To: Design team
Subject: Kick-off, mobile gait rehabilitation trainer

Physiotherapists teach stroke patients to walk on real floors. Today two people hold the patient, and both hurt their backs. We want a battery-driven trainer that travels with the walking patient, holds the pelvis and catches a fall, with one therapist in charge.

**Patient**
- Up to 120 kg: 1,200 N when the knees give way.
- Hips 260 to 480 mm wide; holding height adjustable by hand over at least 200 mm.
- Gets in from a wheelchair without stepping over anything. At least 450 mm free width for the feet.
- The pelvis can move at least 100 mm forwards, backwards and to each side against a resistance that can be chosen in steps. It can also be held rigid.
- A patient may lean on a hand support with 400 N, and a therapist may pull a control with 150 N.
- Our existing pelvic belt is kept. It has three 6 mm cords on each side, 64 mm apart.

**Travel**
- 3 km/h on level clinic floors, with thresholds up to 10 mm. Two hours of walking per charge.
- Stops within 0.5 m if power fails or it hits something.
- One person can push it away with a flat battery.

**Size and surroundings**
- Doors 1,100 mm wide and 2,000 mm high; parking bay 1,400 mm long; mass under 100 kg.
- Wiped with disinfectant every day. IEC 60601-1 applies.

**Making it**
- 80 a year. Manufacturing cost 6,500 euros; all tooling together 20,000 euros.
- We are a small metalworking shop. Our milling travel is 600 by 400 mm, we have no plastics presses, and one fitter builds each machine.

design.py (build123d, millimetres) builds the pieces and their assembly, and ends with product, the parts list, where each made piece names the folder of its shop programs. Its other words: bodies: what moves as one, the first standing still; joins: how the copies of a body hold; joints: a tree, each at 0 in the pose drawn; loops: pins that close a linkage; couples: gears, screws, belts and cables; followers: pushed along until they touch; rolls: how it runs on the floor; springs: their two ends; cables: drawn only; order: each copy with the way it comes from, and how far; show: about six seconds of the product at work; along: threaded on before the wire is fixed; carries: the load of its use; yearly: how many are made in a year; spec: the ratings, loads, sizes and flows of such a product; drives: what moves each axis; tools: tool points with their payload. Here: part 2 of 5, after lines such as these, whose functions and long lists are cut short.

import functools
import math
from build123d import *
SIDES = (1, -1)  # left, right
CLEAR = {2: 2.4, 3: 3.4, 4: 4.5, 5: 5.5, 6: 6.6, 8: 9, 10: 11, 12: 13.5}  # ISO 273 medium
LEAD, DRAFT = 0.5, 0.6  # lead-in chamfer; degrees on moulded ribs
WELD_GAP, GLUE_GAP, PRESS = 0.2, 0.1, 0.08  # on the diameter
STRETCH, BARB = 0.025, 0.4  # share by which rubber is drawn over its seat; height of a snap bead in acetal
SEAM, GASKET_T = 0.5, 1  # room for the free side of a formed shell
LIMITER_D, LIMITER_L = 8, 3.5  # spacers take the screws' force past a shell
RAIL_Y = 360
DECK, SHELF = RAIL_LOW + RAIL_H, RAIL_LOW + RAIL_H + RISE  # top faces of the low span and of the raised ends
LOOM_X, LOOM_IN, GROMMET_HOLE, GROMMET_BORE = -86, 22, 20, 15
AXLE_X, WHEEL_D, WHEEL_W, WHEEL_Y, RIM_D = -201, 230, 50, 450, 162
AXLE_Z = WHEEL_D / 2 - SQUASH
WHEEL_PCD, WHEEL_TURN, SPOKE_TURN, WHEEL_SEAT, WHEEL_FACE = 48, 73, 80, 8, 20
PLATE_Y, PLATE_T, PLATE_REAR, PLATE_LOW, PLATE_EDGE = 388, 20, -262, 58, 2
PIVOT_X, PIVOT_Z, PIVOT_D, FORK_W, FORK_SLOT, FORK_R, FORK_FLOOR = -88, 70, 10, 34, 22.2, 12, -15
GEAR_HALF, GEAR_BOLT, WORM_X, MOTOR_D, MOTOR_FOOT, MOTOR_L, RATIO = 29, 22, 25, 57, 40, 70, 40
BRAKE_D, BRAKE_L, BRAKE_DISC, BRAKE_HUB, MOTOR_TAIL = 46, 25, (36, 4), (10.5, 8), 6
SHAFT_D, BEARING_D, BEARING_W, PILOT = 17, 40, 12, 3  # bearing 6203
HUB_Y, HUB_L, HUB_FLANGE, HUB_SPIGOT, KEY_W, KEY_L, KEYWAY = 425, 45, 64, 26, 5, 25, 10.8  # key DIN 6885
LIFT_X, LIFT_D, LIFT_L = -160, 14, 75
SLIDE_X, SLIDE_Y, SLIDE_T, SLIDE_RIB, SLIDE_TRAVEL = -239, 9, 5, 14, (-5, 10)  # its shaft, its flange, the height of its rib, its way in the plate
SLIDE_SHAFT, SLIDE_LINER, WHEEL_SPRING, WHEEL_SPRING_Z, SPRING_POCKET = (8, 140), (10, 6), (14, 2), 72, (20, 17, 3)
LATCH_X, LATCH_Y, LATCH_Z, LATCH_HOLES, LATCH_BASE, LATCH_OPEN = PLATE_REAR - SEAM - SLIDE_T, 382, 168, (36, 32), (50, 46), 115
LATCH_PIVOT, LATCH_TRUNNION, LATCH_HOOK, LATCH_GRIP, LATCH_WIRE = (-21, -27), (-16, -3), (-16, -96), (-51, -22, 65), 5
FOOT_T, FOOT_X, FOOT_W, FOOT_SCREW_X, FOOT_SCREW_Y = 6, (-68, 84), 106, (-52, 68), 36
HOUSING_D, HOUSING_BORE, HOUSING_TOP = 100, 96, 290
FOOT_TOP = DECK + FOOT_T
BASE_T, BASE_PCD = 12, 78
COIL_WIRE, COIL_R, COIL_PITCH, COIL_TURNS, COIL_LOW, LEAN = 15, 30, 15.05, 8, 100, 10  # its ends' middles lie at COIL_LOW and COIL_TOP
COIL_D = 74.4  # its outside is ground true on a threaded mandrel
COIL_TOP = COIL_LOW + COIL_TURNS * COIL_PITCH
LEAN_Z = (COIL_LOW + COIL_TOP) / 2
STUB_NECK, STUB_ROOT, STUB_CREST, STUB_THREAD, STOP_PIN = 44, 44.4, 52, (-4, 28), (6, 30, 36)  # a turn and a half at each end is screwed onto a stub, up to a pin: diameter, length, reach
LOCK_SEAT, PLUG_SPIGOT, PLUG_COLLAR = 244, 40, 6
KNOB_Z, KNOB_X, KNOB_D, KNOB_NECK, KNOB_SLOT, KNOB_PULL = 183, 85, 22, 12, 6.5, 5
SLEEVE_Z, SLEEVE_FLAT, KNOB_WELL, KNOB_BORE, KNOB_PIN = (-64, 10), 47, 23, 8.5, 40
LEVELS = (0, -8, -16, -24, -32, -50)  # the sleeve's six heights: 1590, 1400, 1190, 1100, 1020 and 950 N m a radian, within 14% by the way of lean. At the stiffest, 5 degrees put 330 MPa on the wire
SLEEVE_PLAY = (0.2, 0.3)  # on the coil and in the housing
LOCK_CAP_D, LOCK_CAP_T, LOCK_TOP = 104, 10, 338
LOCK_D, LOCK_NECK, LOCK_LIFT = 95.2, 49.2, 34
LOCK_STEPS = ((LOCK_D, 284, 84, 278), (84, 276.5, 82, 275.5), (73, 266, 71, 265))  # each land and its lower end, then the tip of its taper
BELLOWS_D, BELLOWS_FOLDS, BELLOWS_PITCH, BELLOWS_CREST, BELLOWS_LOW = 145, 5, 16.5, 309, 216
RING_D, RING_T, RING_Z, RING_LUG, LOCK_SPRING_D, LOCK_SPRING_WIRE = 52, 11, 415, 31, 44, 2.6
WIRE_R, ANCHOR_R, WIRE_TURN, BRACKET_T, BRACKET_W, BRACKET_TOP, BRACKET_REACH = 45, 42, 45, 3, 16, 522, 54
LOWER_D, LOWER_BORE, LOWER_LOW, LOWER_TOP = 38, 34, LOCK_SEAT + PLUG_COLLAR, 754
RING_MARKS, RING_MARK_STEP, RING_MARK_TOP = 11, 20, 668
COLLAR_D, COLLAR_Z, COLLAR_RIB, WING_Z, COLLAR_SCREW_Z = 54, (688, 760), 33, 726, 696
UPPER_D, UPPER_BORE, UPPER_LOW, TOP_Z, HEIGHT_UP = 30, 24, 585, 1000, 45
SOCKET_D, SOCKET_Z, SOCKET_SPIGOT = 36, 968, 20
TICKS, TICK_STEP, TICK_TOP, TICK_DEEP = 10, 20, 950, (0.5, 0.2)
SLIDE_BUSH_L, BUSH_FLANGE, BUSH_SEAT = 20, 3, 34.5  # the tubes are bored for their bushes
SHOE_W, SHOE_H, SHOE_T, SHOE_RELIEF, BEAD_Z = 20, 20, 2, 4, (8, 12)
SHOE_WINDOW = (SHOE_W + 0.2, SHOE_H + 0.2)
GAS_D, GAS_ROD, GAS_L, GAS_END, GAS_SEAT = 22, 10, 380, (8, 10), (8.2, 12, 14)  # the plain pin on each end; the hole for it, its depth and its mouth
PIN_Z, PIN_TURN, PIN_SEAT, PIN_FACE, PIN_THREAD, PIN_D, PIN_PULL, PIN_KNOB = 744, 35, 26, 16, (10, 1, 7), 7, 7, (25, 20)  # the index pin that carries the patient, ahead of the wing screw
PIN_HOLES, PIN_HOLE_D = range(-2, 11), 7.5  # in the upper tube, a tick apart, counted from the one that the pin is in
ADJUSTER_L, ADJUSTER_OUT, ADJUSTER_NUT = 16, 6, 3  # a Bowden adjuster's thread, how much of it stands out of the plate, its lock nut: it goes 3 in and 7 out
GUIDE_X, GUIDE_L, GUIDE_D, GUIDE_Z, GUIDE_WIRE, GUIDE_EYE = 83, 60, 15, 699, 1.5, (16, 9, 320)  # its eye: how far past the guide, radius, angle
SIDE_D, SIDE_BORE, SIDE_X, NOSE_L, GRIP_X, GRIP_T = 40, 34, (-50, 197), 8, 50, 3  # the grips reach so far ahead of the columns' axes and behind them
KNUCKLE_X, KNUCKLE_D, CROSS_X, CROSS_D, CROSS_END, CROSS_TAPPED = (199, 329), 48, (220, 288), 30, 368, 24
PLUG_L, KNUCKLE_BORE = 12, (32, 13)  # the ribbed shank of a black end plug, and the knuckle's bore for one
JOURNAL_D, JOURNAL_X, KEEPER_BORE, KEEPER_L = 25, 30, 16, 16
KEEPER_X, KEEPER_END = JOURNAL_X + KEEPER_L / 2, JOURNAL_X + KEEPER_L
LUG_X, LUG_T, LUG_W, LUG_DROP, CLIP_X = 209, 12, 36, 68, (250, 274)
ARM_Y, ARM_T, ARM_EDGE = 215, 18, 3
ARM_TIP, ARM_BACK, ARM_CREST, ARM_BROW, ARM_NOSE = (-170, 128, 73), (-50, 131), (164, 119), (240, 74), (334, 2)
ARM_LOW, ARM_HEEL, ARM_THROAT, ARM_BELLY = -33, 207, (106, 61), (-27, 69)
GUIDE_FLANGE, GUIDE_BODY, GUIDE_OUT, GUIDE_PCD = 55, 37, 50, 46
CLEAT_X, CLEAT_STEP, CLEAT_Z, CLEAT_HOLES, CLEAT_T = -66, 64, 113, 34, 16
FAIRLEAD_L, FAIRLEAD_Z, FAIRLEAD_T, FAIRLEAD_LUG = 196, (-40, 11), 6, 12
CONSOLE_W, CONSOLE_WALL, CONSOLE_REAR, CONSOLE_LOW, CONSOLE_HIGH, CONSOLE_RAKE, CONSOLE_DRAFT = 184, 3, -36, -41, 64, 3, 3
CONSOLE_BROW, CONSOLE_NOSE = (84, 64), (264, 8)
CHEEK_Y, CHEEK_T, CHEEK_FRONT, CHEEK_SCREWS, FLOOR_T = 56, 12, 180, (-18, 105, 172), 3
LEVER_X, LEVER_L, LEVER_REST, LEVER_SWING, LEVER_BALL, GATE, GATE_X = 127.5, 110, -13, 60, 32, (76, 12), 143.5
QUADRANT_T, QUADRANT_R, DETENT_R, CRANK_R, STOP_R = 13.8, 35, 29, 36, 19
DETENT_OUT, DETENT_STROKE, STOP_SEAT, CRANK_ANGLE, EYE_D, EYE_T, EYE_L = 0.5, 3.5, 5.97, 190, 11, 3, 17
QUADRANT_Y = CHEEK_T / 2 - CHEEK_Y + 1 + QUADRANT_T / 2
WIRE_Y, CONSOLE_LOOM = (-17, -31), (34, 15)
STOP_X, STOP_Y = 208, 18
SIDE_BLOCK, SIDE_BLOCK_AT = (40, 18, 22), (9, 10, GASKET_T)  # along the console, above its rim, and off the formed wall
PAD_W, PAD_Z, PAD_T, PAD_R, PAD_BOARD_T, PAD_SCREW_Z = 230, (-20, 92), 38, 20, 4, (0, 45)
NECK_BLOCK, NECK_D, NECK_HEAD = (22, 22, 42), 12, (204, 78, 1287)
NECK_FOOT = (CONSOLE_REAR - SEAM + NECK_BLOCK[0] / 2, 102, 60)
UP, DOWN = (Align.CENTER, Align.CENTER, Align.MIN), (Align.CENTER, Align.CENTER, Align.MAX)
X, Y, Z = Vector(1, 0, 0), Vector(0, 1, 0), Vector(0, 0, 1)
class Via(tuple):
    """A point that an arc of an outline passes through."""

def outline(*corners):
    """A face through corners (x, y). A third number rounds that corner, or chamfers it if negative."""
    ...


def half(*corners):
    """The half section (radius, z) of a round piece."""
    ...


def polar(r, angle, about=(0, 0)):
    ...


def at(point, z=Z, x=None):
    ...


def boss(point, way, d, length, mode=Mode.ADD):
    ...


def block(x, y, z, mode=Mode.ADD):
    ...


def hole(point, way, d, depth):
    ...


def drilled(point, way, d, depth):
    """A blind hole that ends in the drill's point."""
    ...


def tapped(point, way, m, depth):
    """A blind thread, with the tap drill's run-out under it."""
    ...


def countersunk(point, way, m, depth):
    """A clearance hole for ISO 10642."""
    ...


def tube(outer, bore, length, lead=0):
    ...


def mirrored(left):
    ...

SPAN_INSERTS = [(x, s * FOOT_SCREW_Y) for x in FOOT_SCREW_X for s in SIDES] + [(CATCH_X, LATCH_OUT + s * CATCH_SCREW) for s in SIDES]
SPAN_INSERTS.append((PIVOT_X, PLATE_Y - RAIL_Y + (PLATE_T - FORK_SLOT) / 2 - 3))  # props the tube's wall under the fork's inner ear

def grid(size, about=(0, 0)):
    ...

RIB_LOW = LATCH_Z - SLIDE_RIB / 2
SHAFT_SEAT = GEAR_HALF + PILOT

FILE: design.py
GEAR_Y = PLATE_Y - GEAR_HALF
SHAFT_END = HUB_Y + HUB_L - 1 - GEAR_Y
KEY_Z = HUB_Y + HUB_L / 2 - GEAR_Y


def make_gearbox():
    with BuildPart() as case:
        with BuildSketch(Plane.XZ):
            RectangleRounded(62, 62, 9)
        extrude(amount=GEAR_HALF, both=True)
        boss((0, -SHAFT_SEAT, 0), Y, BEARING_D, 2 * SHAFT_SEAT)
        boss((WORM_X, 0, -36), Z, 34, 36 + MOTOR_FOOT)
        boss((WORM_X, 0, MOTOR_FOOT - 6), Z, MOTOR_D, 6)
        hole((0, -SHAFT_SEAT, 0), Y, 22.1, 2 * SHAFT_SEAT)
        hole((0, -7.05, 0), Y, 41, 14.1)
        hole((WORM_X, 0, MOTOR_FOOT), -Z, 8.1, MOTOR_FOOT + 30)
        hole((WORM_X, 0, -14.05), Z, 13, 28.1)
        for s in SIDES:
            hole((0, s * SHAFT_SEAT, 0), -s * Y, 33, 1)
            for x, z in grid((2 * GEAR_BOLT, 2 * GEAR_BOLT)):
                hole((x, s * GEAR_HALF, z), -s * Y, 6, 12)
    return case.part


def make_output_shaft():
    r = SHAFT_D / 2
    with BuildPart() as shaft:
        revolve(half((0, 1 - SHAFT_SEAT), (11, 1 - SHAFT_SEAT), (11, -7), (19, -7), (19, 7), (11, 7), (11, SHAFT_SEAT), (r, SHAFT_SEAT), (r, SHAFT_END, -LEAD), (0, SHAFT_END)), Axis.Z)
        with BuildSketch(Plane.YZ.offset(r - 3)):
            with Locations((0, KEY_Z)):
                SlotOverall(KEY_L, KEY_W, rotation=90)
        extrude(amount=KEY_W, mode=Mode.SUBTRACT)
        hole((0, 0, SHAFT_END), -Z, 6, 18)
    return shaft.part


def make_key():
    with BuildPart() as key:
        with BuildSketch(Plane.YZ):
            SlotOverall(KEY_L, KEY_W, rotation=90)
        extrude(amount=KEY_W)
    return key.part


def make_motor_stator():
    r = MOTOR_D / 2
    with BuildPart() as stator:
        revolve(half((4.05, 0), (r, 0), (r, MOTOR_L, 2), (4.05, MOTOR_L), (4.05, MOTOR_L - 12), (19, MOTOR_L - 12), (19, 8), (4.05, 8)), Axis.Z)
    return stator.part


def make_motor_brake():
    """Its springs clamp the disc to the motor's end shield; 24 V on its coil frees it."""
    r, (disc, thick), (hub, high) = BRAKE_D / 2, BRAKE_DISC, BRAKE_HUB
    with BuildPart() as brake:
        revolve(half((disc / 2 + 0.5, 0), (r, 0), (r, BRAKE_L, -LEAD), (MOTOR_TAIL / 2 + 1, BRAKE_L), (MOTOR_TAIL / 2 + 1, high + 1), (hub / 2 + 0.5, high + 1), (hub / 2 + 0.5, thick + 0.1), (disc / 2 + 0.5, thick + 0.1)), Axis.Z)
        for s in SIDES:
            hole((0, s * 13, BRAKE_L), -Z, 3, 8)
    return brake.part


def make_brake_disc():
    (disc, thick), (hub, high), bore = BRAKE_DISC, BRAKE_HUB, MOTOR_TAIL / 2
    with BuildPart() as piece:
        revolve(half((bore, 0), (disc / 2, 0), (disc / 2, thick), (hub / 2, thick), (hub / 2, high), (bore, high)), Axis.Z)
        block((bore - 0.5, bore), (-bore, bore), (0, high))  # drives on the shaft's flat
    return piece.part


def make_motor_rotor():
    worm, tail, end = -MOTOR_FOOT, MOTOR_TAIL / 2, MOTOR_L + BRAKE_L + 8
    with BuildPart() as rotor:
        revolve(half((0, worm - 29), (4, worm - 29), (4, worm - 14), (5.5, worm - 14), (5.5, worm + 14), (4, worm + 14), (4, 10), (18.5, 10), (18.5, MOTOR_L - 14), (4, MOTOR_L - 14), (4, MOTOR_L), (tail, MOTOR_L), (tail, end, -LEAD), (0, end)), Axis.Z)
        block((tail - 0.5, tail), (-tail, tail), (MOTOR_L, end), Mode.SUBTRACT)
    return rotor.part


def make_encoder_reader():
    with BuildPart() as reader:
        revolve(half((9, 0), (17, 0), (17, 4), (9.9, 4), (9.9, 11, 1), (0, 11), (0, 9), (9, 9)), Axis.Z)
        block((-17, -9.5), (-5, 5), (4, 9))  # socket
        for s in SIDES:
            hole((0, s * 13, 0), Z, CLEAR[3], 4)
    return reader.part


def make_encoder_ring():
    return tube(16, MOTOR_TAIL, 6)


def make_bearing_inner():
    return tube(24.4, SHAFT_D, BEARING_W)


def make_bearing_outer():
    return tube(BEARING_D, 24.5, BEARING_W, 0.3)


SPACER_Y = PLATE_Y + PILOT + BEARING_W


def make_shaft_spacer():
    return tube(23, SHAFT_D + 0.2, HUB_Y - SPACER_Y, LEAD)


def make_hub():
    seat, r = WHEEL_Y + WHEEL_SEAT - HUB_Y, SHAFT_D / 2
    with BuildPart() as hub:
        revolve(half((r, 0, -LEAD), (16, 0, -LEAD), (16, seat - 10, 2), (HUB_FLANGE / 2, seat - 10, -LEAD), (HUB_FLANGE / 2, seat, -LEAD), (HUB_SPIGOT / 2 - 0.05, seat), (HUB_SPIGOT / 2 - 0.05, HUB_L, -LEAD), (r, HUB_L, -LEAD)), Axis.Z)
        block((0, KEYWAY), (-KEY_W / 2, KEY_W / 2), (0, HUB_L), Mode.SUBTRACT)
        for k in range(4):
            hole((*polar(WHEEL_PCD / 2, 90 * k), seat), -Z, 6, 10)
    return hub.part


def make_hub_washer():
    with BuildPart() as washer:
        revolve(half((CLEAR[6] / 2, 0), (11, 0, -0.3), (11, 5, -1), (1.12 * 6, 5), (CLEAR[6] / 2, 5 - 1.12 * 6 + CLEAR[6] / 2)), Axis.Z)
    return washer.part


def make_wheel_rim():
    """Bought, with five split spokes; z points outward from the middle of the tyre."""
    r, w, well = RIM_D / 2, WHEEL_W / 2, RIM_D / 2 - 12
    with BuildPart() as rim:
        revolve(half((HUB_SPIGOT / 2, WHEEL_SEAT), (well, WHEEL_SEAT + 3), (well + 3, 2 - w), (r, 2 - w), (r, w - 1, 2), (well + 3, w - 1), (well - 2, w - 3), (34, WHEEL_FACE), (HUB_SPIGOT / 2, WHEEL_FACE)), Axis.Z)
        for k in range(5):
            turn = Rot(0, 0, WHEEL_TURN - SPOKE_TURN + 72 * k)
            extrude(turn * outline((*polar(32, 24), 3), (*polar(well, 10), 3), Via(polar(well, 36)), (*polar(well, 62), 3), (*polar(32, 48), 3)), amount=w, mode=Mode.SUBTRACT)
            extrude(turn * outline((35, -3, 2.5), (well, -4.5, 2), (well, 4.5, 2), (35, 3, 2.5)), amount=w, mode=Mode.SUBTRACT)
        for k in range(4):
            countersunk((*polar(WHEEL_PCD / 2, 90 * k), WHEEL_FACE), -Z, 6, WHEEL_FACE)
    return rim.part


def make_tyre():
    r, w, bead = WHEEL_D / 2, WHEEL_W / 2, RIM_D / 2
    with BuildPart() as tyre:
        revolve(half((bead, 3 - w), Via((bead + 14, -w)), (r - 7, 4 - w, 8), Via((r, 0)), (r - 7, w - 4, 8), Via((bead + 14, w)), (bead, w - 3)), Axis.Z)
        for z in (-16, -10, -3.5, 3.5, 10, 16):  # ribbed tread
            floor = r - 2 - 7 * (z / (w - 4)) ** 2
            revolve(half((floor, z - 0.8), (r + 1, z - 0.8), (r + 1, z + 0.8), (floor, z + 0.8)), Axis.Z, mode=Mode.SUBTRACT)
        for s in SIDES:  # the fitting line round each bead
            revolve(half((bead + 5, s * (w - 4)), (bead + 6.5, s * (w - 4)), (bead + 6.5, s * w), (bead + 5, s * w)), Axis.Z)
        block((AXLE_Z, r + 1), (-r, r), (-w, w), Mode.SUBTRACT)
    return tyre.part


def make_pivot_pin():
    r, groove = PIVOT_D / 2 - 0.025, FORK_W + 0.2
    with BuildPart() as pin:
        revolve(half((0, -12), (9, -12, 2), (9, 0, -LEAD), (r, 0), (r, groove), (4, groove), (4, groove + 1.1), (r, groove + 1.1), (r, groove + 3.5, -LEAD), (0, groove + 3.5)), Axis.Z)
    return pin.part


def make_pivot_liner():
    with BuildPart() as liner:
        revolve(half((5, -1), (9, -1), (9, 0), (6, 0), (6, 6), (5, 6)), Axis.Z)
    return liner.part


def make_pin_clip():
    with BuildPart() as clip:
        add(tube(16, 8, 1))
        block((0, 9), (-3.4, 3.4), (0, 1), Mode.SUBTRACT)
    return clip.part


def make_lift_spring():
    return tube(LIFT_D, LIFT_D - 4, PLATE_LOW + LIFT_L - DECK)


def make_wheel_spring():
    d, wire = WHEEL_SPRING
    return tube(d, d - 2 * wire, RIB_LOW - WHEEL_SPRING_Z)


def make_latch_slide():
    """Its flange lies under the latch clamp's base, and has the same origin; its rib reaches into the plate, onto the wheel spring."""
    x, y, side = SLIDE_X - LATCH_X, PLATE_Y + SLIDE_Y - LATCH_Y, SPRING_POCKET[1] - SLIDE_Y - SEAM
    with BuildPart() as slide:
        with BuildSketch(Plane.YZ):
            RectangleRounded(*LATCH_BASE, 4)
        extrude(amount=SLIDE_T)
        block((0, x + WHEEL_SPRING[0] / 2), (y - SLIDE_SHAFT[0], y + side), (-SLIDE_RIB / 2, SLIDE_RIB / 2))
        hole((x, y, -SLIDE_RIB / 2), Z, SLIDE_SHAFT[0], SLIDE_RIB)
        hole((x, y, 0), -Y, 4, SLIDE_SHAFT[0])
        for p in grid(LATCH_HOLES):
            hole((0, *p), X, 5, SLIDE_T)
    return slide.part


# The latch clamp is bought. Its origin is the middle of its base.
LATCH_ARM = math.degrees(math.atan2(LATCH_GRIP[1] - LATCH_PIVOT[1], LATCH_GRIP[0] - LATCH_PIVOT[0]))
LATCH_STOP = polar(9, LATCH_ARM + LATCH_OPEN + 90, polar(9, LATCH_ARM + LATCH_OPEN, LATCH_PIVOT))


def make_latch_base():
    px, pz = LATCH_PIVOT
    with BuildPart() as base:
        with BuildSketch(Plane.YZ):
            RectangleRounded(*LATCH_BASE, 4)
        extrude(amount=-3)
        for s in SIDES:
            extrude(Plane.XZ.offset(s * 2.85) * outline((-2, 0), (px - 9, pz + 3, 7), (px - 3, pz - 16, 5), (-8, pz - 16, 4), (-2, -17)), amount=s * 2.5)
        for (x, z), d in ((LATCH_PIVOT, 6), (LATCH_STOP, 4)):
            boss((x, -5.7, z), Y, d, 11.4)
        block((LATCH_TRUNNION[0] + 7, -2), (-2.85, 2.85), (-6, 0))  # the lever rests here, past centre
        for y, z in grid(LATCH_HOLES):
            hole((0, y, z), -X, CLEAR[5], 3)
    return base.part


def make_latch_lever():
    (gx, gz, top), p, t = LATCH_GRIP, LATCH_PIVOT, LATCH_TRUNNION
    with BuildPart() as lever:
        with BuildSketch(Plane.XZ):
            for a, b in ((p, t), (p, (gx, gz))):
                SlotCenterPoint(((a[0] + b[0]) / 2, (a[1] + b[1]) / 2), a, 14)
            add(outline((t[0], t[1] + 7), (t[0] - 10, t[1] + 5), (gx + 10, gz + 6), (gx + 10, gz), p))
            for (x, z), d in ((p, 6.1), (t, 8.1)):
                with Locations((x, z)):
                    Circle(d / 2, mode=Mode.SUBTRACT)
            with Locations((gx + 9, gz)):
                Rectangle(30, 30, align=(Align.MAX, Align.CENTER), mode=Mode.SUBTRACT)
            add(outline((gx - 3, gz - 4, 3), (gx + 10, gz - 4), (gx + 10, gz + 4), (gx + 3, gz + 4), (gx + 2, top - 6), (gx - 5, top - 6)))  # the grip is dipped onto this tang
        extrude(amount=2.8, both=True)
    return lever.part


def make_latch_grip():
    gx, gz, top = LATCH_GRIP
    with BuildPart() as grip:
        extrude(Plane.XZ * outline((gx - 7, gz - 8, 7), (gx + 9, gz - 8), (gx + 9, gz + 14), (gx + 6, gz + 22), (gx + 5, top, 5.5), (gx - 9, top, 5.5)), amount=5, both=True)
        fillet(grip.faces().filter_by(Axis.Y).edges().filter_by(lambda e: e.center().X < gx + 8), 2.5)
        add(make_latch_lever(), mode=Mode.SUBTRACT)
    return grip.part


def make_latch_bolt():
    (x, top), low, leg = LATCH_TRUNNION, LATCH_HOOK[1], 10
    with BuildPart() as bolt:
        with BuildLine(Plane.YZ.offset(x)) as path:
            FilletPolyline((-leg, top + 12), (-leg, low), (leg, low), (leg, top + 12), radius=4.5)
        with BuildSketch(Plane((x, -leg, top + 12))):
            Circle(LATCH_WIRE / 2)
        sweep(path=path.line)
        boss((x, -leg - 5, top), Y, 8, 2 * leg + 10)
        for s in SIDES:
            with BuildSketch(Plane((x, s * leg, top))):  # adjusting nuts
                RegularPolygon(4.7, 6, rotation=30)
            extrude(amount=8, both=True)
    return bolt.part


# ---------------------------------------------------------------- spring feet and columns
BASE_SCREWS = [polar(BASE_PCD / 2, 45 + 90 * k) for k in range(4)]
FOOT_SCREWS = SPAN_INSERTS[:4]


def make_foot_plate():
    with BuildPart() as foot:
        with BuildSketch():
            with Locations((sum(FOOT_X) / 2, 0)):
                RectangleRounded(FOOT_X[1] - FOOT_X[0], FOOT_W, 12)
        extrude(amount=FOOT_T)
        for x, y in FOOT_SCREWS:
            countersunk((x, y, FOOT_T), -Z, 8, FOOT_T)
        for x, y in BASE_SCREWS:
            countersunk((x, y, 0), Z, 8, FOOT_T)
    return foot.part


def make_spring_housing():
    """Stencilled beside its slot with the heaviest patient that each step holds upright: from the top 120, 100, 80, 75, 65 and 60 kg."""
    top = KNOB_Z - FOOT_TOP
    with BuildPart() as housing:
        add(tube(HOUSING_D, HOUSING_BORE, HOUSING_TOP - FOOT_TOP, LEAD))
        block((0, HOUSING_D), (-KNOB_SLOT / 2, KNOB_SLOT / 2), (top + LEVELS[-1], top), Mode.SUBTRACT)
        for level in LEVELS:
            hole((0, 0, top + level), X, KNOB_NECK + 0.3, HOUSING_D)
    return housing.part


GROOVE_W = 2 * (STUB_ROOT / 2 - COIL_R + COIL_WIRE / math.sqrt(2)) - PRESS  # at its root; its flanks stand at 45 degrees, and the wire is tight on both


def coil_thread(wire):
    """The thread that an end of the coil is screwed onto. The wire's end lies on that place's X axis, and the coil rises along its Z. Each is cut to suit its coil"""
    root, flank, start = STUB_ROOT / 2, (STUB_CREST - STUB_ROOT) / 2 + 0.5, -1.5 * COIL_PITCH
    groove = half((root, start - GROOVE_W / 2), (root + flank, start - GROOVE_W / 2 - flank), (root + flank, start + GROOVE_W / 2 + flank), (root, start + GROOVE_W / 2))
    turn = Solid.sweep(groove, Wire([Edge.make_helix(COIL_PITCH, COIL_PITCH, COIL_R, (0, 0, start))]), is_frenet=True)
    for k in range(4):
        add(wire * Pos(0, 0, k * COIL_PITCH) * Rot(0, 0, 180) * turn, mode=Mode.SUBTRACT)


def stop_pin_place(end):
    """Of the pin that the wire's lower (end = -1) or upper (1) end is screwed up to; z points out of its hole."""
    d, _, reach = STOP_PIN
    return at((reach, end * (d / 2 + 0.02), LEAN_Z + end * (COIL_TOP - LEAN_Z)), X, Y)


def stop_pin_hole(end, z):
    place = stop_pin_place(end).position
    drilled(place - Z * z, -X, STOP_PIN[0], STOP_PIN[1] + 1)


def base_blank():
    r, neck, crest = (HOUSING_BORE - WELD_GAP) / 2, STUB_NECK / 2, STUB_CREST / 2
    low, high = (COIL_LOW - FOOT_TOP + z for z in STUB_THREAD)
    with BuildPart() as blank:
        revolve(half((0, 0), (r, 0, -2), (r, BASE_T, -LEAD), (neck, BASE_T), (neck, low), (crest, low), (crest, high, -2), (0, high)), Axis.Z)
    return blank.part


def make_spring_base():
    with BuildPart() as base:
        add(base_blank())
        coil_thread(Pos(0, 0, COIL_LOW - FOOT_TOP))
        stop_pin_hole(-1, FOOT_TOP)
        for x, y in BASE_SCREWS:
            hole((x, y, 0), Z, 8, BASE_T)
    return base.part


def make_bending_spring():
    """Right-handed; the wire starts on the X axis."""
    r, flat = COIL_WIRE / 2, COIL_D / 2
    edge = math.sqrt(r * r - (flat - COIL_R) ** 2)
    with BuildPart() as coil:
        with BuildLine() as path:
            Helix(COIL_PITCH, COIL_TURNS * COIL_PITCH, COIL_R)
        sweep(half((flat, -edge), (flat, edge), Via((COIL_R - r, 0))), path=path.line, is_frenet=True)
    return coil.part


def gas_seat(z, way):
    """A gas spring's end finds its hole by the funnel."""
    d, deep, mouth = GAS_SEAT
    drilled((0, 0, z), way, d, deep)
    with Locations(at((0, 0, z), way)):
        Cone(mouth / 2, 0, mouth / 2, align=UP, mode=Mode.SUBTRACT)


def plug_blank():
    """From the middle of the wire's end. The lock cone sits on its shoulder. The tube is butt-welded to the collar above that, and the seam is dressed flush."""
    neck, crest, spigot, (high, low) = STUB_NECK / 2, STUB_CREST / 2, (LOWER_BORE - WELD_GAP) / 2, [-z for z in STUB_THREAD]
    seat, weld, top = (z - COIL_TOP for z in (LOCK_SEAT, LOWER_LOW, LOWER_LOW + PLUG_SPIGOT))
    with BuildPart() as blank:
        revolve(half((0, low), (crest, low, -2), (crest, high), (neck, high), (neck, seat), (LOWER_D / 2, seat), (LOWER_D / 2, weld), (spigot, weld), (spigot, top, -1), (0, top)), Axis.Z)
        gas_seat(top, -Z)
    return blank.part


def make_column_plug():
    with BuildPart() as plug:
        add(plug_blank())
        coil_thread(Rot(180, 0, 0))
        stop_pin_hole(1, COIL_TOP)
    return plug.part


def make_stiffness_sleeve():
    (low, high), bore, r = SLEEVE_Z, (COIL_D + SLEEVE_PLAY[0]) / 2, (HOUSING_BORE - SLEEVE_PLAY[1]) / 2
    with BuildPart() as sleeve:
        revolve(half((bore, low, -LEAD), (r, low, -1), (r, high, -1), (bore, high, -1)), Axis.Z)
        hole((SLEEVE_FLAT, 0, 0), X, KNOB_NECK + 2, 2)
        hole((SLEEVE_FLAT, 0, 0), -X, 5, SLEEVE_FLAT - bore + 1)
    return sleeve.part


def make_index_knob():
    r, neck, centre, well = KNOB_D / 2, KNOB_NECK / 2, KNOB_X - SLEEVE_FLAT, 5.25
    rise = lambda radius: math.sqrt(r * r - radius * radius)
    with BuildPart() as knob:
        revolve(half((3.1, 0), (neck, 0, -LEAD), (neck, centre - rise(neck), 2), Via((r, centre)), (well + 1.5, centre + rise(well + 1.5)), (well, centre + rise(well + 1.5)),
                     (well, KNOB_PIN - KNOB_PULL), (KNOB_BORE / 2, KNOB_PIN - KNOB_PULL), (KNOB_BORE / 2, KNOB_WELL), (3.1, KNOB_WELL)), Axis.Z)  # the step stops at the screw's head
    return knob.part


def make_index_spring():
    return tube(8.2, 6.4, KNOB_PIN - KNOB_WELL)


def make_lock_cone():
    """Its lands lock the column in the housing's mouth, or leave it 5 or 10 degrees of lean. Let down while the column leans, it ratchets in: a land drops into the mouth
    as the lean falls to 5 degrees, the next at 2.7, and the last, led by its taper, as the column comes upright."""
    bore, under, neck = LOWER_D / 2 + 0.1, LOCK_TOP - LOCK_CAP_T, LOCK_NECK / 2
    steps, inner = [], neck
    for land, land_z, tip, tip_z in reversed(LOCK_STEPS):
        steps, inner = steps + [(inner, tip_z)] * (inner < tip / 2) + [(tip / 2, tip_z), (land / 2, land_z)], land / 2
    with BuildPart() as cone:
        revolve(half((bore, LOCK_SEAT, -1), (neck, LOCK_SEAT, -LEAD), *steps, (LOCK_D / 2, under), (LOCK_CAP_D / 2, under, -LEAD), (LOCK_CAP_D / 2, LOCK_TOP, -1), (bore, LOCK_TOP, -LEAD)), Axis.Z)
        tapped((ANCHOR_R, 0, LOCK_TOP), -Z, 5, 12)
    return cone.part


def bellows_line(inset):
    """The bellows' outside, from the top cuff down; or its inside."""
    crest, root, top = BELLOWS_D / 2 + 3 - 4.2 * inset, 57 - 4.2 * inset, LOCK_TOP - LOCK_CAP_T
    (cuff, foot), slope = [d / 2 * (1 - STRETCH) if inset else d / 2 + 2 for d in (LOCK_D, HOUSING_D)], BELLOWS_PITCH / 2 / (BELLOWS_D / 2 + 3 - 57)
    line = [(cuff, top), (cuff, BELLOWS_CREST + slope * (crest - cuff), 2)]
    for k in range(BELLOWS_FOLDS):
        z = BELLOWS_CREST - k * BELLOWS_PITCH
        line += [(crest, z, 2.6 - 1.8 * inset), (root, z - BELLOWS_PITCH / 2, 0.8 + 1.8 * inset)]
    return line[:-1] + [(foot, z - slope * (crest - foot), 2), (foot, BELLOWS_LOW)]


def make_bellows():
    with BuildPart() as bellows:
        revolve(half(*bellows_line(0), *reversed(bellows_line(1))), Axis.Z)
    return bellows.part


def make_lock_spring():
    return tube(LOCK_SPRING_D, LOCK_SPRING_D - 2 * LOCK_SPRING_WIRE, RING_Z - LOCK_TOP)


def make_spring_ring():
    r, lug = RING_D / 2, BRACKET_W / 2
    root = math.sqrt(r * r - lug * lug)
    with BuildPart() as ring:
        extrude(outline((RING_LUG, -lug), (RING_LUG, lug), (root, lug, 4), Via((-r, 0)), (root, -lug, 4)), amount=RING_T)
        hole((0, 0, 0), Z, LOWER_D + 0.1, RING_T)
        for way in (X, Y):
            hole((0, 0, RING_T / 2), way, 5, RING_D)
    return ring.part


def make_cable_bracket():
    t, top = BRACKET_T, BRACKET_TOP - RING_Z
    with BuildPart() as bracket:
        extrude(Plane.XZ * outline((RING_LUG, -2), (RING_LUG + t, -2), (RING_LUG + t, top - t, t), (BRACKET_REACH, top - t), (BRACKET_REACH, top), (RING_LUG, top, 2 * t)), amount=BRACKET_W / 2, both=True)
        hole((RING_LUG, 0, RING_T / 2), X, CLEAR[5], t)
        hole((WIRE_R, 0, top), -Z, 6, t)
    return bracket.part


def bush_seat(start, mouth):
    """Bored into a tube's end; it runs out in a cone."""
    r = BUSH_SEAT / 2
    revolve(half((0, start - 2), (r - 0.5, start - 2), (r, start), (r, mouth), (0, mouth)), Axis.Z, mode=Mode.SUBTRACT)


PIN_WAY = Vector(*polar(1, PIN_TURN))  # on the left column
PIN_WAYS = (PIN_WAY, Vector(-PIN_WAY.X, PIN_WAY.Y))  # in a piece that serves either column


def make_lower_tube():
    r, top = LOWER_D / 2, LOWER_TOP - LOWER_LOW
    with BuildPart() as lower:
        add(tube(LOWER_D, LOWER_BORE, top))
        for k in range(RING_MARKS):  # height rings
            z = RING_MARK_TOP - LOWER_LOW - k * RING_MARK_STEP
            revolve(half((r - 0.15, z), (r, z), (r, z + 1), (r - 0.15, z + 1)), Axis.Z, mode=Mode.SUBTRACT)
        bush_seat(BUSH_LOW - 1 - LOWER_LOW, top)
        revolve(half((0, top - LEAD), (BUSH_SEAT / 2, top - LEAD), (BUSH_SEAT / 2 + LEAD, top), (0, top)), Axis.Z, mode=Mode.SUBTRACT)
        for z, way in ((WING_Z, Y), *[(PIN_Z, way) for way in PIN_WAYS]):
            hole((0, 0, z - LOWER_LOW), way, CLEAR[10], LOWER_D)
    return lower.part


@functools.cache
def make_left_collar():
    (low, high), r = COLLAR_Z, COLLAR_D / 2
    root = math.sqrt(r * r - 15**2)
    with BuildPart() as collar:
        extrude(Plane.XY.offset(low) * outline((9, COLLAR_RIB, 6), (-9, COLLAR_RIB, 6), (-15, root, 9), Via((0, -r)), (15, root, 9)), amount=high - low)
        fillet(collar.faces().filter_by(Axis.Z).edges(), 3)
        hole((0, 0, low), Z, LOWER_D + 0.2, LOWER_TOP + BUSH_FLANGE - low)
        hole((0, 0, low), Z, UPPER_D + 1, high - low)
        hole((0, 0, WING_Z), Y, 8, COLLAR_D)
        hole((0, 0, PIN_Z), PIN_WAY, PIN_THREAD[0], COLLAR_D)
        hole(PIN_WAY * PIN_SEAT + Z * PIN_Z, PIN_WAY, PIN_FACE, COLLAR_D)
        for s in SIDES:
            hole((0, 0, COLLAR_SCREW_Z), s * X, 5, COLLAR_D)
            drilled((s * r, 0, GUIDE_Z + GUIDE_D / 2 + GUIDE_WIRE / 2), -s * X, GUIDE_WIRE + GLUE_GAP, 6)
    return collar.part


def make_right_collar():
    return mirrored(make_left_collar())


BUSH_LOW = UPPER_LOW + SLIDE_BUSH_L + HEIGHT_UP  # the slide bush stops under it


def make_guide_bush():
    bore, r, top = UPPER_D / 2 + 0.1, BUSH_SEAT / 2 - 0.05, LOWER_TOP + BUSH_FLANGE
    with BuildPart() as bush:
        revolve(half((bore, BUSH_LOW), (r, BUSH_LOW, -LEAD), (r, LOWER_TOP), (LOWER_D / 2, LOWER_TOP), (LOWER_D / 2, top), (bore, top, -LEAD)), Axis.Z)
        with BuildSketch(Plane.XZ):  # windows for the clamp shoes, with relieved corners
            with Locations((0, WING_Z)):
                Rectangle(*SHOE_WINDOW)
            with Locations(*[(0, WING_Z + s * (SHOE_WINDOW[1] - SHOE_RELIEF) / 2) for s in SIDES]):
                SlotCenterToCenter(SHOE_WINDOW[0], SHOE_RELIEF)
        extrude(amount=LOWER_D, both=True, mode=Mode.SUBTRACT)
        for way in PIN_WAYS:
            hole((0, 0, PIN_Z), way, CLEAR[8], LOWER_D)
    return bush.part


def make_clamp_shoe():
    """The wing screw squeezes the upper tube between two of them, which takes out its play. Eased, each has 0.25 of room"""
    x, inner, outer = SHOE_W / 2, UPPER_D / 2, UPPER_D / 2 + SHOE_T
    near, far = (math.sqrt(r * r - x * x) for r in (inner, outer))
    with BuildPart() as shoe:
        extrude(outline((x, near), (x, far), Via((0, outer)), (-x, far), (-x, near), Via((0, inner))), amount=SHOE_H / 2, both=True)
    return shoe.part


def make_slide_bush():
    """Its bead snaps into the upper tube's groove, and the lower tube keeps it there."""
    r, bore, (low, high) = LOWER_BORE / 2 - 0.15, UPPER_D / 2 + 0.05, BEAD_Z
    bead = UPPER_D / 2 - BARB
    with BuildPart() as bush:
        revolve(half((bore, 0, -0.4), (r, 0, -0.4), (r, SLIDE_BUSH_L, -0.4), (bore, SLIDE_BUSH_L, -0.4), (bore, high), (bead, high - 2), (bead, low), (bore, low)), Axis.Z)
    return bush.part


@functools.cache
def make_left_upper_tube():
    r = UPPER_D / 2
    with BuildPart() as upper:
        add(tube(UPPER_D, UPPER_BORE, SOCKET_Z - UPPER_LOW))
        revolve(half((r - 0.5, BEAD_Z[0]), (r, BEAD_Z[0]), (r, BEAD_Z[1]), (r - 0.5, BEAD_Z[1])), Axis.Z, mode=Mode.SUBTRACT)
        for k in range(TICKS):  # height scale
            z = TICK_TOP - UPPER_LOW - k * TICK_STEP
            block((-r, r), (r - TICK_DEEP[k % 2], r), (z, z + 1), Mode.SUBTRACT)
        for k in PIN_HOLES:
            hole((0, 0, PIN_Z + k * TICK_STEP - UPPER_LOW), PIN_WAY, PIN_HOLE_D, UPPER_D)
    return upper.part


def make_right_upper_tube():
    return mirrored(make_left_upper_tube())


def make_column_socket():
    spigot, high = (UPPER_BORE - WELD_GAP) / 2, TOP_Z - SOCKET_Z
    with BuildPart() as socket:
        revolve(half((0, -SOCKET_SPIGOT), (spigot, -SOCKET_SPIGOT, -1), (spigot, 0), (SOCKET_D / 2, 0, -1), (SOCKET_D / 2, high - 12), (0, high - 12)), Axis.Z)
        hole((-SOCKET_D, 0, high), X, SIDE_D, 2 * SOCKET_D)
        gas_seat(-SOCKET_SPIGOT, Z)
    return socket.part


GAS_FOOT, GAS_HEAD = LOWER_LOW + PLUG_SPIGOT, SOCKET_Z - SOCKET_SPIGOT


def make_gas_cylinder():
    """The gas spring only lifts the top frame's weight. It stands loose between its two seats, rod down, and comes out when the top frame is lifted off."""
    low, r, bore, (end, reach) = GAS_HEAD - GAS_L, GAS_D / 2, GAS_ROD / 2 + 0.05, GAS_END
    with BuildPart() as cylinder:
        revolve(half((0, GAS_HEAD + reach), (end / 2, GAS_HEAD + reach, -1), (end / 2, GAS_HEAD), (r, GAS_HEAD, 2), (r, low, 2), (bore, low), (bore, low + 15), (9.5, low + 15), (9.5, GAS_HEAD - 8), (0, GAS_HEAD - 8)), Axis.Z)
    return cylinder.part


def make_gas_rod():
    """Its foot has a collar, which stands on the plug."""
    piston, r, (end, reach) = GAS_HEAD - GAS_L + 15 + HEIGHT_UP + 3, GAS_ROD / 2, GAS_END
    with BuildPart() as rod:
        revolve(half((0, GAS_FOOT - reach), (end / 2, GAS_FOOT - reach, -1), (end / 2, GAS_FOOT), (10, GAS_FOOT), (10, GAS_FOOT + 6), (r, GAS_FOOT + 6), (r, piston), (9.45, piston), (9.45, piston + 10), (0, piston + 10)), Axis.Z)
    return rod.part

def make_height_plunger():
    """The bought index plunger's body, seated on z = 0; its spring is inside."""
    (m, _, reach), bore = PIN_THREAD, PIN_D / 2 + 0.03
    with BuildPart() as body:
        with BuildSketch():
            RegularPolygon(6, 6, major_radius=False)
        extrude(amount=4)
        boss((0, 0, 0), -Z, m, reach)
        boss((0, 0, 4), Z, m + 1, PIN_PULL + 1)
        hole((0, 0, -reach), Z, 2 * bore, reach + PIN_PULL + 5)
        hole((0, 0, 1), Z, PIN_D + 2, PIN_PULL + 2)
    return body.part


def make_height_pin():
    """Pin and knob. It goes through the upper tube's wall, square to the load: 1200 N shear it with 31 MPa and bend it with 200. Drawn out and turned, it stays out."""
    (d, high), r, tip, skirt = PIN_KNOB, PIN_D / 2, -PIN_THREAD[2] - PIN_PULL, PIN_THREAD[0] / 2 + 0.7
    with BuildPart() as pin:
        revolve(half((0, tip), (r, tip, -0.4), (r, 1), (r + 0.9, 1), (r + 0.9, 3), (r, 3), (r, PIN_PULL + 5.5), (skirt, PIN_PULL + 5.5), (skirt, 4.5), (8, 4.5), (8, high - 9, 3), (d / 2, high - 6, 1), (d / 2, high, 3), (0, high)), Axis.Z)
    return pin.part


def make_wing_screw():
    """Bought; its tip is the origin."""
    with BuildPart() as wing:
        revolve(half((0, 0), (4, 0, -0.6), (4, 20), (9, 20), (8, 36, 2), (0, 36)), Axis.Z)
        extrude(Plane.XZ * outline((-8, 22), (8, 22), (33, 29, 2), (33, 44, 3), (16, 43, 8), (0, 37, 10), (-16, 43, 8), (-33, 44, 3), (-33, 29, 2)), amount=3.5, both=True)
    return wing.part


def make_cable_guide():
    return tube(GUIDE_D, GUIDE_D - 2 * GUIDE_WIRE, GUIDE_L)


GUIDE_ARM_X, GUIDE_KNEE = COLLAR_D / 2 - 6, 2.5
GUIDE_ARM_L = GUIDE_X + GUIDE_L + GUIDE_EYE[0] - GUIDE_KNEE - GUIDE_ARM_X


def make_guide_arm():
    """Along X; its end is bent aside and curled down into an eye."""
    (_, r, angle), k = GUIDE_EYE, GUIDE_KNEE
    with BuildPart() as arm:
        with BuildLine() as path:
            Line((0, 0), (GUIDE_ARM_L, 0))
            RadiusArc((GUIDE_ARM_L, 0), (GUIDE_ARM_L + k, k), -k)
            ThreePointArc(*[(GUIDE_ARM_L + k, *polar(r, 90 - angle * share, (k, -r))) for share in (0, 0.5, 1)])
        with BuildSketch(Plane.YZ):
            Circle(GUIDE_WIRE / 2)
        sweep(path=path.line)
    return arm.part


def make_adjuster():
    """Bowden adjuster M6; z = 0 is the underside of its hexagon."""
    with BuildPart() as adjuster:
        with BuildSketch():
            RegularPolygon(5, 6, major_radius=False)
        extrude(amount=4)
        boss((0, 0, 0), -Z, 6, ADJUSTER_L)
        boss((0, 0, 4), Z, 8, 10)
        hole((0, 0, 14), -Z, 5.4, 9)
        hole((0, 0, 14), -Z, 2.6, 14 + ADJUSTER_L)
    return adjuster.part


def make_wire_anchor():
    """The wire's bare end is threaded down to it last, and pinched by its screw."""
    with BuildPart() as anchor:
        revolve(half((0, -10), (2.5, -10, -LEAD), (2.5, 0), (4, 0), (4, 18), (3, 20), (3, 24), (1.2, 24), (1.2, 4), (0, 4)), Axis.Z)
        boss((0, 1.2, 11), Y, 4, 5.5)
    return anchor.part


def make_wire_eye():
    """Swaged on the Bowden wire's upper end; the wire leaves along -Y."""
    with BuildPart() as eye:
        Cylinder(EYE_D / 2, EYE_T)
        boss((0, 0, 0), -Y, 4, EYE_L)
        hole((0, 0, -EYE_T), Z, 6.1, 2 * EYE_T)
    return eye.part


# ---------------------------------------------------------------- top frame; round pieces lie along their own z, which becomes x
def make_side_tube():
    with BuildPart() as side:
        add(tube(SIDE_D, SIDE_BORE, SIDE_X[1] - SIDE_X[0]))
        bush_seat(JOURNAL_X - 1 - SIDE_X[0], SIDE_X[1] - SIDE_X[0])
        hole((0, 0, KEEPER_X - SIDE_X[0]), X, CLEAR[6], SIDE_D)
    return side.part


def make_side_nose():
    """Closes the side tube's rear end."""
    spigot = (SIDE_BORE - WELD_GAP) / 2
    with BuildPart() as nose:
        revolve(half((0, -NOSE_L), (SIDE_D / 2, -NOSE_L, 6), (SIDE_D / 2, 0), (spigot, 0), (spigot, 14, -1), (0, 14)), Axis.Z)
    return nose.part


def make_end_plug(d, hole_d):
    bore = hole_d / 2 * (1 + STRETCH)
    with BuildPart() as plug:
        revolve(half((0, 3), (d / 2, 3, 2), (d / 2, 0), (bore, 0), (bore, -PLUG_L, -1), (bore - 2, -PLUG_L), (bore - 2, 0), (0, 0)), Axis.Z)
    return plug.part


def make_hand_grip():
    """Lies on the side tube over the column, where a leaning patient tips it least."""
    with BuildPart() as grip:
        add(tube(SIDE_D + 2 * GRIP_T, SIDE_D + 2 * GLUE_GAP, 2 * GRIP_X, 1))
        split(bisect_by=Plane.YZ, keep=Keep.BOTTOM)  # the upper half, once it lies along the side
    return grip.part


def make_pivot_bush():
    bore, r, end = JOURNAL_D / 2, BUSH_SEAT / 2 - 0.05, SIDE_X[1]
    with BuildPart() as bush:
        revolve(half((bore, KEEPER_END, -LEAD), (r, KEEPER_END, -1), (r, end), (SIDE_D / 2, end), (SIDE_D / 2, KNUCKLE_X[0]), (bore, KNUCKLE_X[0], -1)), Axis.Z)
    return bush.part


def make_keeper():
    """Screwed fast in the side tube; the knuckle's neck turns in it, and cannot pull out"""
    with BuildPart() as keeper:
        add(tube(BUSH_SEAT - 0.1, KEEPER_BORE + 0.2, KEEPER_L - 0.2, LEAD))
        hole((0, 0, KEEPER_L / 2 - 0.1), X, 6, BUSH_SEAT)
    return keeper.part


KNUCKLE_SEAT, KNUCKLE_WELL = 12, 18  # the screws' heads bear this far out from the axis, in counterbores so wide


def knuckle(clips):
    """Along X; the cross bars come from -Y. Their sockets, 27 deep at top and bottom, take the bars' end moments (440 N m: 120 MPa); the screws only hold them in."""
    (rear, front), r, journal = KNUCKLE_X, KNUCKLE_D / 2, JOURNAL_D / 2 - 0.04
    with BuildPart() as piece:
        revolve(outline((JOURNAL_X, 0), (JOURNAL_X, KEEPER_BORE / 2, -LEAD), (KEEPER_END, KEEPER_BORE / 2), (KEEPER_END, journal, -1), (rear, journal, 0.8), (rear, r, -LEAD), (front, r, -LEAD), (front, 0)), Axis.X)
        hole((front, 0, 0), -X, *KNUCKLE_BORE)
        tapped((JOURNAL_X, 0, 0), X, 6, 16)
        for x in CROSS_X:
            hole((x, CROSS_END - RAIL_Y, 0), -Y, CROSS_D, KNUCKLE_D)
            hole((x, KNUCKLE_SEAT, 0), Y, KNUCKLE_WELL, r)
            hole((x, -r, 0), Y, CLEAR[10], KNUCKLE_D)
        hole((sum(CROSS_X) / 2, r, 0), -Y, 7, 12)  # for the assembly jig
        for x in clips:
            tapped((x, 0, -r), Z, 4, 8)
    return piece.part


def make_left_knuckle():
    return knuckle([LUG_X])


def make_right_knuckle():
    return mirrored(knuckle(CLIP_X))


def make_journal_washer():
    return tube(SIDE_BORE - 2, CLEAR[6], 3, 0.3)


def make_cross_bar():
    """Solid: the arms lever the patient's weight onto it about fivefold."""
    r, length = CROSS_D / 2 - 0.02, 2 * CROSS_END
    with BuildPart() as bar:
        revolve(half((0, 0), (r, 0, -1), (r, length, -1), (0, length)), Axis.Z)
        for z, way in ((0, Z), (length, -Z)):
            tapped((0, 0, z), way, 10, CROSS_TAPPED)
    return bar.part


LUG_HOLE, LUG_SCREW, LUG_GROMMET = (-9.5, -34), (8, -52), (12, 10.5)


def make_cable_lug():
    """Hangs under the left knuckle and leads the two cables; in the plane across it."""
    w, r = LUG_W / 2, KNUCKLE_D / 2
    horn = (w - 4, -math.sqrt(r * r - (w - 4) ** 2))
    with BuildPart() as lug:
        extrude(outline((w, horn[1]), horn, Via((0, -r)), (-horn[0], horn[1]), (-w, horn[1]), (-w, w - LUG_DROP), Via((0, -LUG_DROP)), (w, w - LUG_DROP)), amount=LUG_T / 2, both=True)
        hole((*LUG_HOLE, -LUG_T / 2), Z, LUG_GROMMET[0], LUG_T)
        hole((LUG_SCREW[0] + 2, LUG_SCREW[1], -LUG_T / 2), Z, 4, LUG_T)
        hole((0, -LUG_DROP, 0), Y, CLEAR[4], LUG_DROP)
        hole((0, -LUG_DROP, 0), Y, 8, LUG_DROP - 48)
    return lug.part


def make_cable_clip():
    """Nylon screw-mount clip, seated on z = 0."""
    with BuildPart() as clip:
        extrude(Plane.YZ * outline((5, 0), (5, -3), (-5, -3), (-5, -15, 5), (-20, -15, 5), (-20, 0, 5)), amount=6, both=True)
        hole((-6, -12.5, -7.5), X, 11.5, 12)
        hole((0, 0, 0), -Z, CLEAR[4], 3)
    return clip.part


CLEAT_SCREWS = [CLEAT_STEP * k + s * CLEAT_HOLES / 2 for k in (-1, 0, 1) for s in SIDES]
GUIDE_SCREWS = [polar(GUIDE_PCD / 2, 120 * k) for k in range(3)]


@functools.cache
def make_left_arm():
    (tip, high, low), face = ARM_TIP, ARM_T / 2
    with BuildPart() as arm:
        extrude(Plane.XZ * outline((tip, low, 5), Via(ARM_BELLY), (*ARM_THROAT, 12), (ARM_HEEL, ARM_LOW, 14), (ARM_NOSE[0] - 14, ARM_LOW, 18), (*ARM_NOSE, 18), Via(ARM_BROW), (*ARM_CREST, 14), Via(ARM_BACK), (tip, high, 5)), amount=face, both=True)
        fillet(arm.faces().filter_by(Axis.Y).edges(), ARM_EDGE)
        hole((CROSS_X[0], -face, 0), Y, GUIDE_BODY - 2, ARM_T)
        hole((CROSS_X[1], -face, 0), Y, CROSS_D + 0.2, ARM_T)
        hole((CROSS_X[0], 0, 0), -Z, 6, -ARM_LOW)  # the load sits on top of the rear bar, so the knob below bears none of it
        for x, z in GUIDE_SCREWS:
            tapped((CROSS_X[0] + x, face, z), -Y, 3, 9)
        for x in CLEAT_SCREWS:
            tapped((CLEAT_X + x, face, CLEAT_Z), -Y, 5, 11)
    return arm.part


def make_right_arm():
    return mirrored(make_left_arm())


def make_arm_guide():
    bore, r = CROSS_D / 2 + 0.06, GUIDE_BODY / 2
    with BuildPart() as guide:
        revolve(half((bore, -ARM_T, -LEAD), (r - 1, -ARM_T, -LEAD), (r - 1, 0), (GUIDE_FLANGE / 2, 0), (GUIDE_FLANGE / 2, 5, -LEAD), (r, 5), (r, GUIDE_OUT, -1), (bore, GUIDE_OUT, -LEAD)), Axis.Z)
        for x, y in GUIDE_SCREWS:
            countersunk((x, y, 5), -Z, 3, 5)
        for s in SIDES:  # for the arm knob's tip, on either side of the machine
            hole((0, 0, -ARM_T / 2), s * Y, CLEAR[6], r)
    return guide.part


def make_fairlead():
    """Carries the three cleats, and leads the belt's ropes up into them."""
    low, high = FAIRLEAD_Z
    with BuildPart() as plate:
        with BuildSketch():
            with Locations((0, (low + high) / 2)):
                RectangleRounded(FAIRLEAD_L, high - low, 6)
        extrude(amount=FAIRLEAD_T)
        with BuildSketch(Plane.XY.offset(FAIRLEAD_T)):
            with Locations(*[(CLEAT_STEP * k + s * 12, low + 13) for k in (-1, 0, 1) for s in SIDES]):
                RectangleRounded(14, 20, 5)
        extrude(amount=FAIRLEAD_LUG)
        for x in CLEAT_SCREWS:
            hole((x, 0, 0), Z, CLEAR[5], FAIRLEAD_T)
    return plate.part


def make_cleat():
    """Cam cleat for 6 mm rope, bought."""
    with BuildPart() as cleat:
        with BuildSketch():
            SlotCenterToCenter(CLEAT_HOLES, 20)
        extrude(amount=3)
        for s in SIDES:
            boss((s * CLEAT_HOLES / 2, 0, 0), Z, 19, CLEAT_T)
            countersunk((s * CLEAT_HOLES / 2, 0, CLEAT_T - 1), -Z, 5, CLEAT_T)
            hole((s * CLEAT_HOLES / 2, 0, CLEAT_T), -Z, 13, 1)
    return cleat.part


def make_cleat_cams():
    with BuildPart() as cams:
        block((-CLEAT_HOLES / 2, CLEAT_HOLES / 2), (-6.5, 6.5), (3, CLEAT_T - 3))
        for s in SIDES:
            hole((s * CLEAT_HOLES / 2, 0, 0), Z, 19, CLEAT_T)
        block((-0.3, 0.3), (-6.5, 6.5), (4, CLEAT_T), Mode.SUBTRACT)
    return cams.part


def make_knob_screw(m, length, d, high):
    """Bought; the knob's underside is the origin."""
    with BuildPart() as knob:
        revolve(half((0, -length), (m / 2, -length, -LEAD), (m / 2, 0), (d / 2 - 2, 0), (d / 2 - 2, high / 3), (d / 2, high / 3), (d / 2, high, 2), (0, high)), Axis.Z)
    return knob.part


# ---------------------------------------------------------------- console; origin on the rear cross bar
CROSS_GAP = CROSS_X[1] - CROSS_X[0]
CONSOLE_SLOPE = math.atan2(CONSOLE_BROW[1] - CONSOLE_NOSE[1], CONSOLE_NOSE[0] - CONSOLE_BROW[0])
STOP_WAY = Vector(math.sin(CONSOLE_SLOPE), 0, math.cos(CONSOLE_SLOPE))
STOP_AT = Vector(STOP_X, STOP_Y, CONSOLE_BROW[1] - (STOP_X - CONSOLE_BROW[0]) * math.tan(CONSOLE_SLOPE))
RIM = Plane((0, 0, CONSOLE_LOW), x_dir=X.rotate(Axis.Y, -CONSOLE_RAKE), z_dir=Z.rotate(Axis.Y, -CONSOLE_RAKE))  # the shell's lower edge
COLLAR_Y = {x: CONSOLE_W / 2 - RIM.to_local_coords(Vector(x - CROSS_X[0], 0, -23)).Z * math.tan(math.radians(CONSOLE_DRAFT)) for x in CROSS_X}  # on the drafted sides
SIDE_BLOCKS = [RIM.location * Pos(0, s * CONSOLE_W / 2) * Rot(s * (CONSOLE_DRAFT - 90), 0, 0) * Pos(SIDE_BLOCK_AT[0], -s * SIDE_BLOCK_AT[1], SIDE_BLOCK_AT[2]) for s in SIDES]  # z outward
PAD_SCREWS = [(s * CHEEK_Y, z) for s in SIDES for z in PAD_SCREW_Z]
NECK_SCREW_Z = (NECK_FOOT[2] - NECK_BLOCK[2] + 6, NECK_FOOT[2] - NECK_BLOCK[2] + 17)
WIRE_X = LEVER_X - CRANK_R + 0.5


@functools.cache
def console_body(w, below=0):
    """The shell's outside (w = 0), or its room; run on below the rim."""
    (bx, bz), (nx, nz), low, drop = CONSOLE_BROW, CONSOLE_NOSE, CONSOLE_LOW - 40, w / math.cos(CONSOLE_SLOPE)
    lean, flare = math.tan(math.radians(2 * CONSOLE_RAKE)), math.tan(math.radians(CONSOLE_DRAFT))
    with BuildPart() as body:
        extrude(Plane.XZ * outline((CONSOLE_REAR + w, low), (nx + 4 - w + lean * (nz - low), low), (nx + 4 - w, nz - drop - 1.2 + 0.3 * w, 20 - w), (bx, bz - drop, 80), (CONSOLE_REAR + w, CONSOLE_HIGH - w, 10 - w)), amount=CONSOLE_W, both=True)
        extrude(RIM.offset(-60) * Face.make_rect(4 * nx, CONSOLE_W - 1.9 * w + 120 * flare), amount=200, taper=CONSOLE_DRAFT, mode=Mode.INTERSECT)
        fillet([e for f in body.faces() if abs(f.normal_at().Y) > 0.9 for e in f.edges() if e.center().Z > low + 1], 7 - w)
        split(bisect_by=RIM.offset(-below), keep=Keep.TOP)
    return body.part


def make_console_shell():
    w = CONSOLE_WALL
    with BuildPart() as shell:
        add(console_body(0))
        add(console_body(w), mode=Mode.SUBTRACT)
        split(bisect_by=RIM.offset(SEAM), keep=Keep.TOP)
        hole(STOP_AT + STOP_WAY, -STOP_WAY, 22.3, w + 2)  # IEC 60947-5-1 panel hole
        for x in (0, CROSS_GAP):
            hole((x, -CONSOLE_W, 0), Y, CROSS_D + 5, 2 * CONSOLE_W)
        for y, z in PAD_SCREWS:
            hole((CONSOLE_REAR, y, z), X, LIMITER_D + 0.5, w)
        with Locations(*SIDE_BLOCKS):
            Cylinder(CLEAR[4] / 2, 3 * w, mode=Mode.SUBTRACT)
        with BuildSketch(Plane.XY.offset(25)):  # gate of the balance lever
            with Locations((GATE_X, QUADRANT_Y)):
                SlotOverall(*GATE)
        extrude(amount=50, mode=Mode.SUBTRACT)
    return shell.part


def make_side_block():
    """Stops an arm before it crushes the pad."""
    with BuildPart() as piece:
        Box(*SIDE_BLOCK, align=UP)
        countersunk((0, 0, SIDE_BLOCK[2]), -Z, 4, SIDE_BLOCK[2])
    return piece.part


def make_block_tape():
    """Beds a side block on the formed wall, and keeps it from turning on its screw."""
    with BuildPart() as tape:
        Box(*SIDE_BLOCK[:2], GASKET_T, align=DOWN)
        hole((0, 0, 0), -Z, CLEAR[4], GASKET_T)
    return tape.part


FLOOR_SCREWS = [(x, s * CHEEK_Y) for x in CHEEK_SCREWS for s in SIDES]


def make_console_floor():
    rim = RIM.to_local_coords(min(console_body(0).faces(), key=lambda f: f.normal_at().Z)).bounding_box()
    with BuildPart() as floor:
        extrude(outline(*[(x, s * CONSOLE_W / 2, 7) for x, s in ((rim.min.X, -1), (rim.max.X, -1), (rim.max.X, 1), (rim.min.X, 1))]), amount=FLOOR_T)
        for places, d in ((FLOOR_SCREWS, CLEAR[4]), ([(x, s * CHEEK_Y) for x in (0, CROSS_GAP) for s in SIDES], 8), ([(WIRE_X, y) for y in WIRE_Y], 6), ([CONSOLE_LOOM], GROMMET_HOLE)):
            for x, y in places:
                hole((x, y, 0), Z, d, FLOOR_T)
    return floor.part


def make_cheek():
    rear, face = CONSOLE_REAR + CONSOLE_WALL, CHEEK_T / 2
    rim = lambda x: (x, CONSOLE_LOW + x * math.tan(math.radians(CONSOLE_RAKE)))
    with BuildPart() as cheek:
        extrude(Plane.XZ * outline(rim(rear), (*rim(CHEEK_FRONT), 2), (CHEEK_FRONT, 20, 10), (20, 24, 20), (-5, 53, 6), (rear, 53)), amount=face, both=True)
        for x in (0, CROSS_GAP):
            hole((x, -face, 0), Y, CROSS_D, CHEEK_T)
            hole((x, 0, 0), -Z, 6, 28)
            drilled((x, 0, CONSOLE_LOW - 1), Z, 7, -CONSOLE_LOW - 27)
        for x, z, d in ((LEVER_X, 0, 8), (LEVER_X + DETENT_R, 0, 16), (LEVER_X, -STOP_R, STOP_SEAT)):
            hole((x, -face, z), Y, d, CHEEK_T)
        for x in CHEEK_SCREWS:
            tapped(RIM.from_local_coords((x, 0, 0)), RIM.z_dir, 4, 11)
        for z in PAD_SCREW_Z:
            tapped((rear, 0, z), X, 5, 12)
    return cheek.part


def make_tube_collar():
    bore, seat, catch = CROSS_D / 2 + 0.1, (CROSS_D + 5) / 2, -CONSOLE_WALL - 2.2
    r, barb = seat - 0.1, seat + BARB
    with BuildPart() as collar:
        revolve(half((bore, catch - 3), (seat - 0.6, catch - 3), (barb, catch - 0.5), (barb, catch), (r, catch), (r, 0), (seat + 3, 0), (seat + 3, 4, 1.5), (bore, 4, -LEAD)), Axis.Z)
    return collar.part
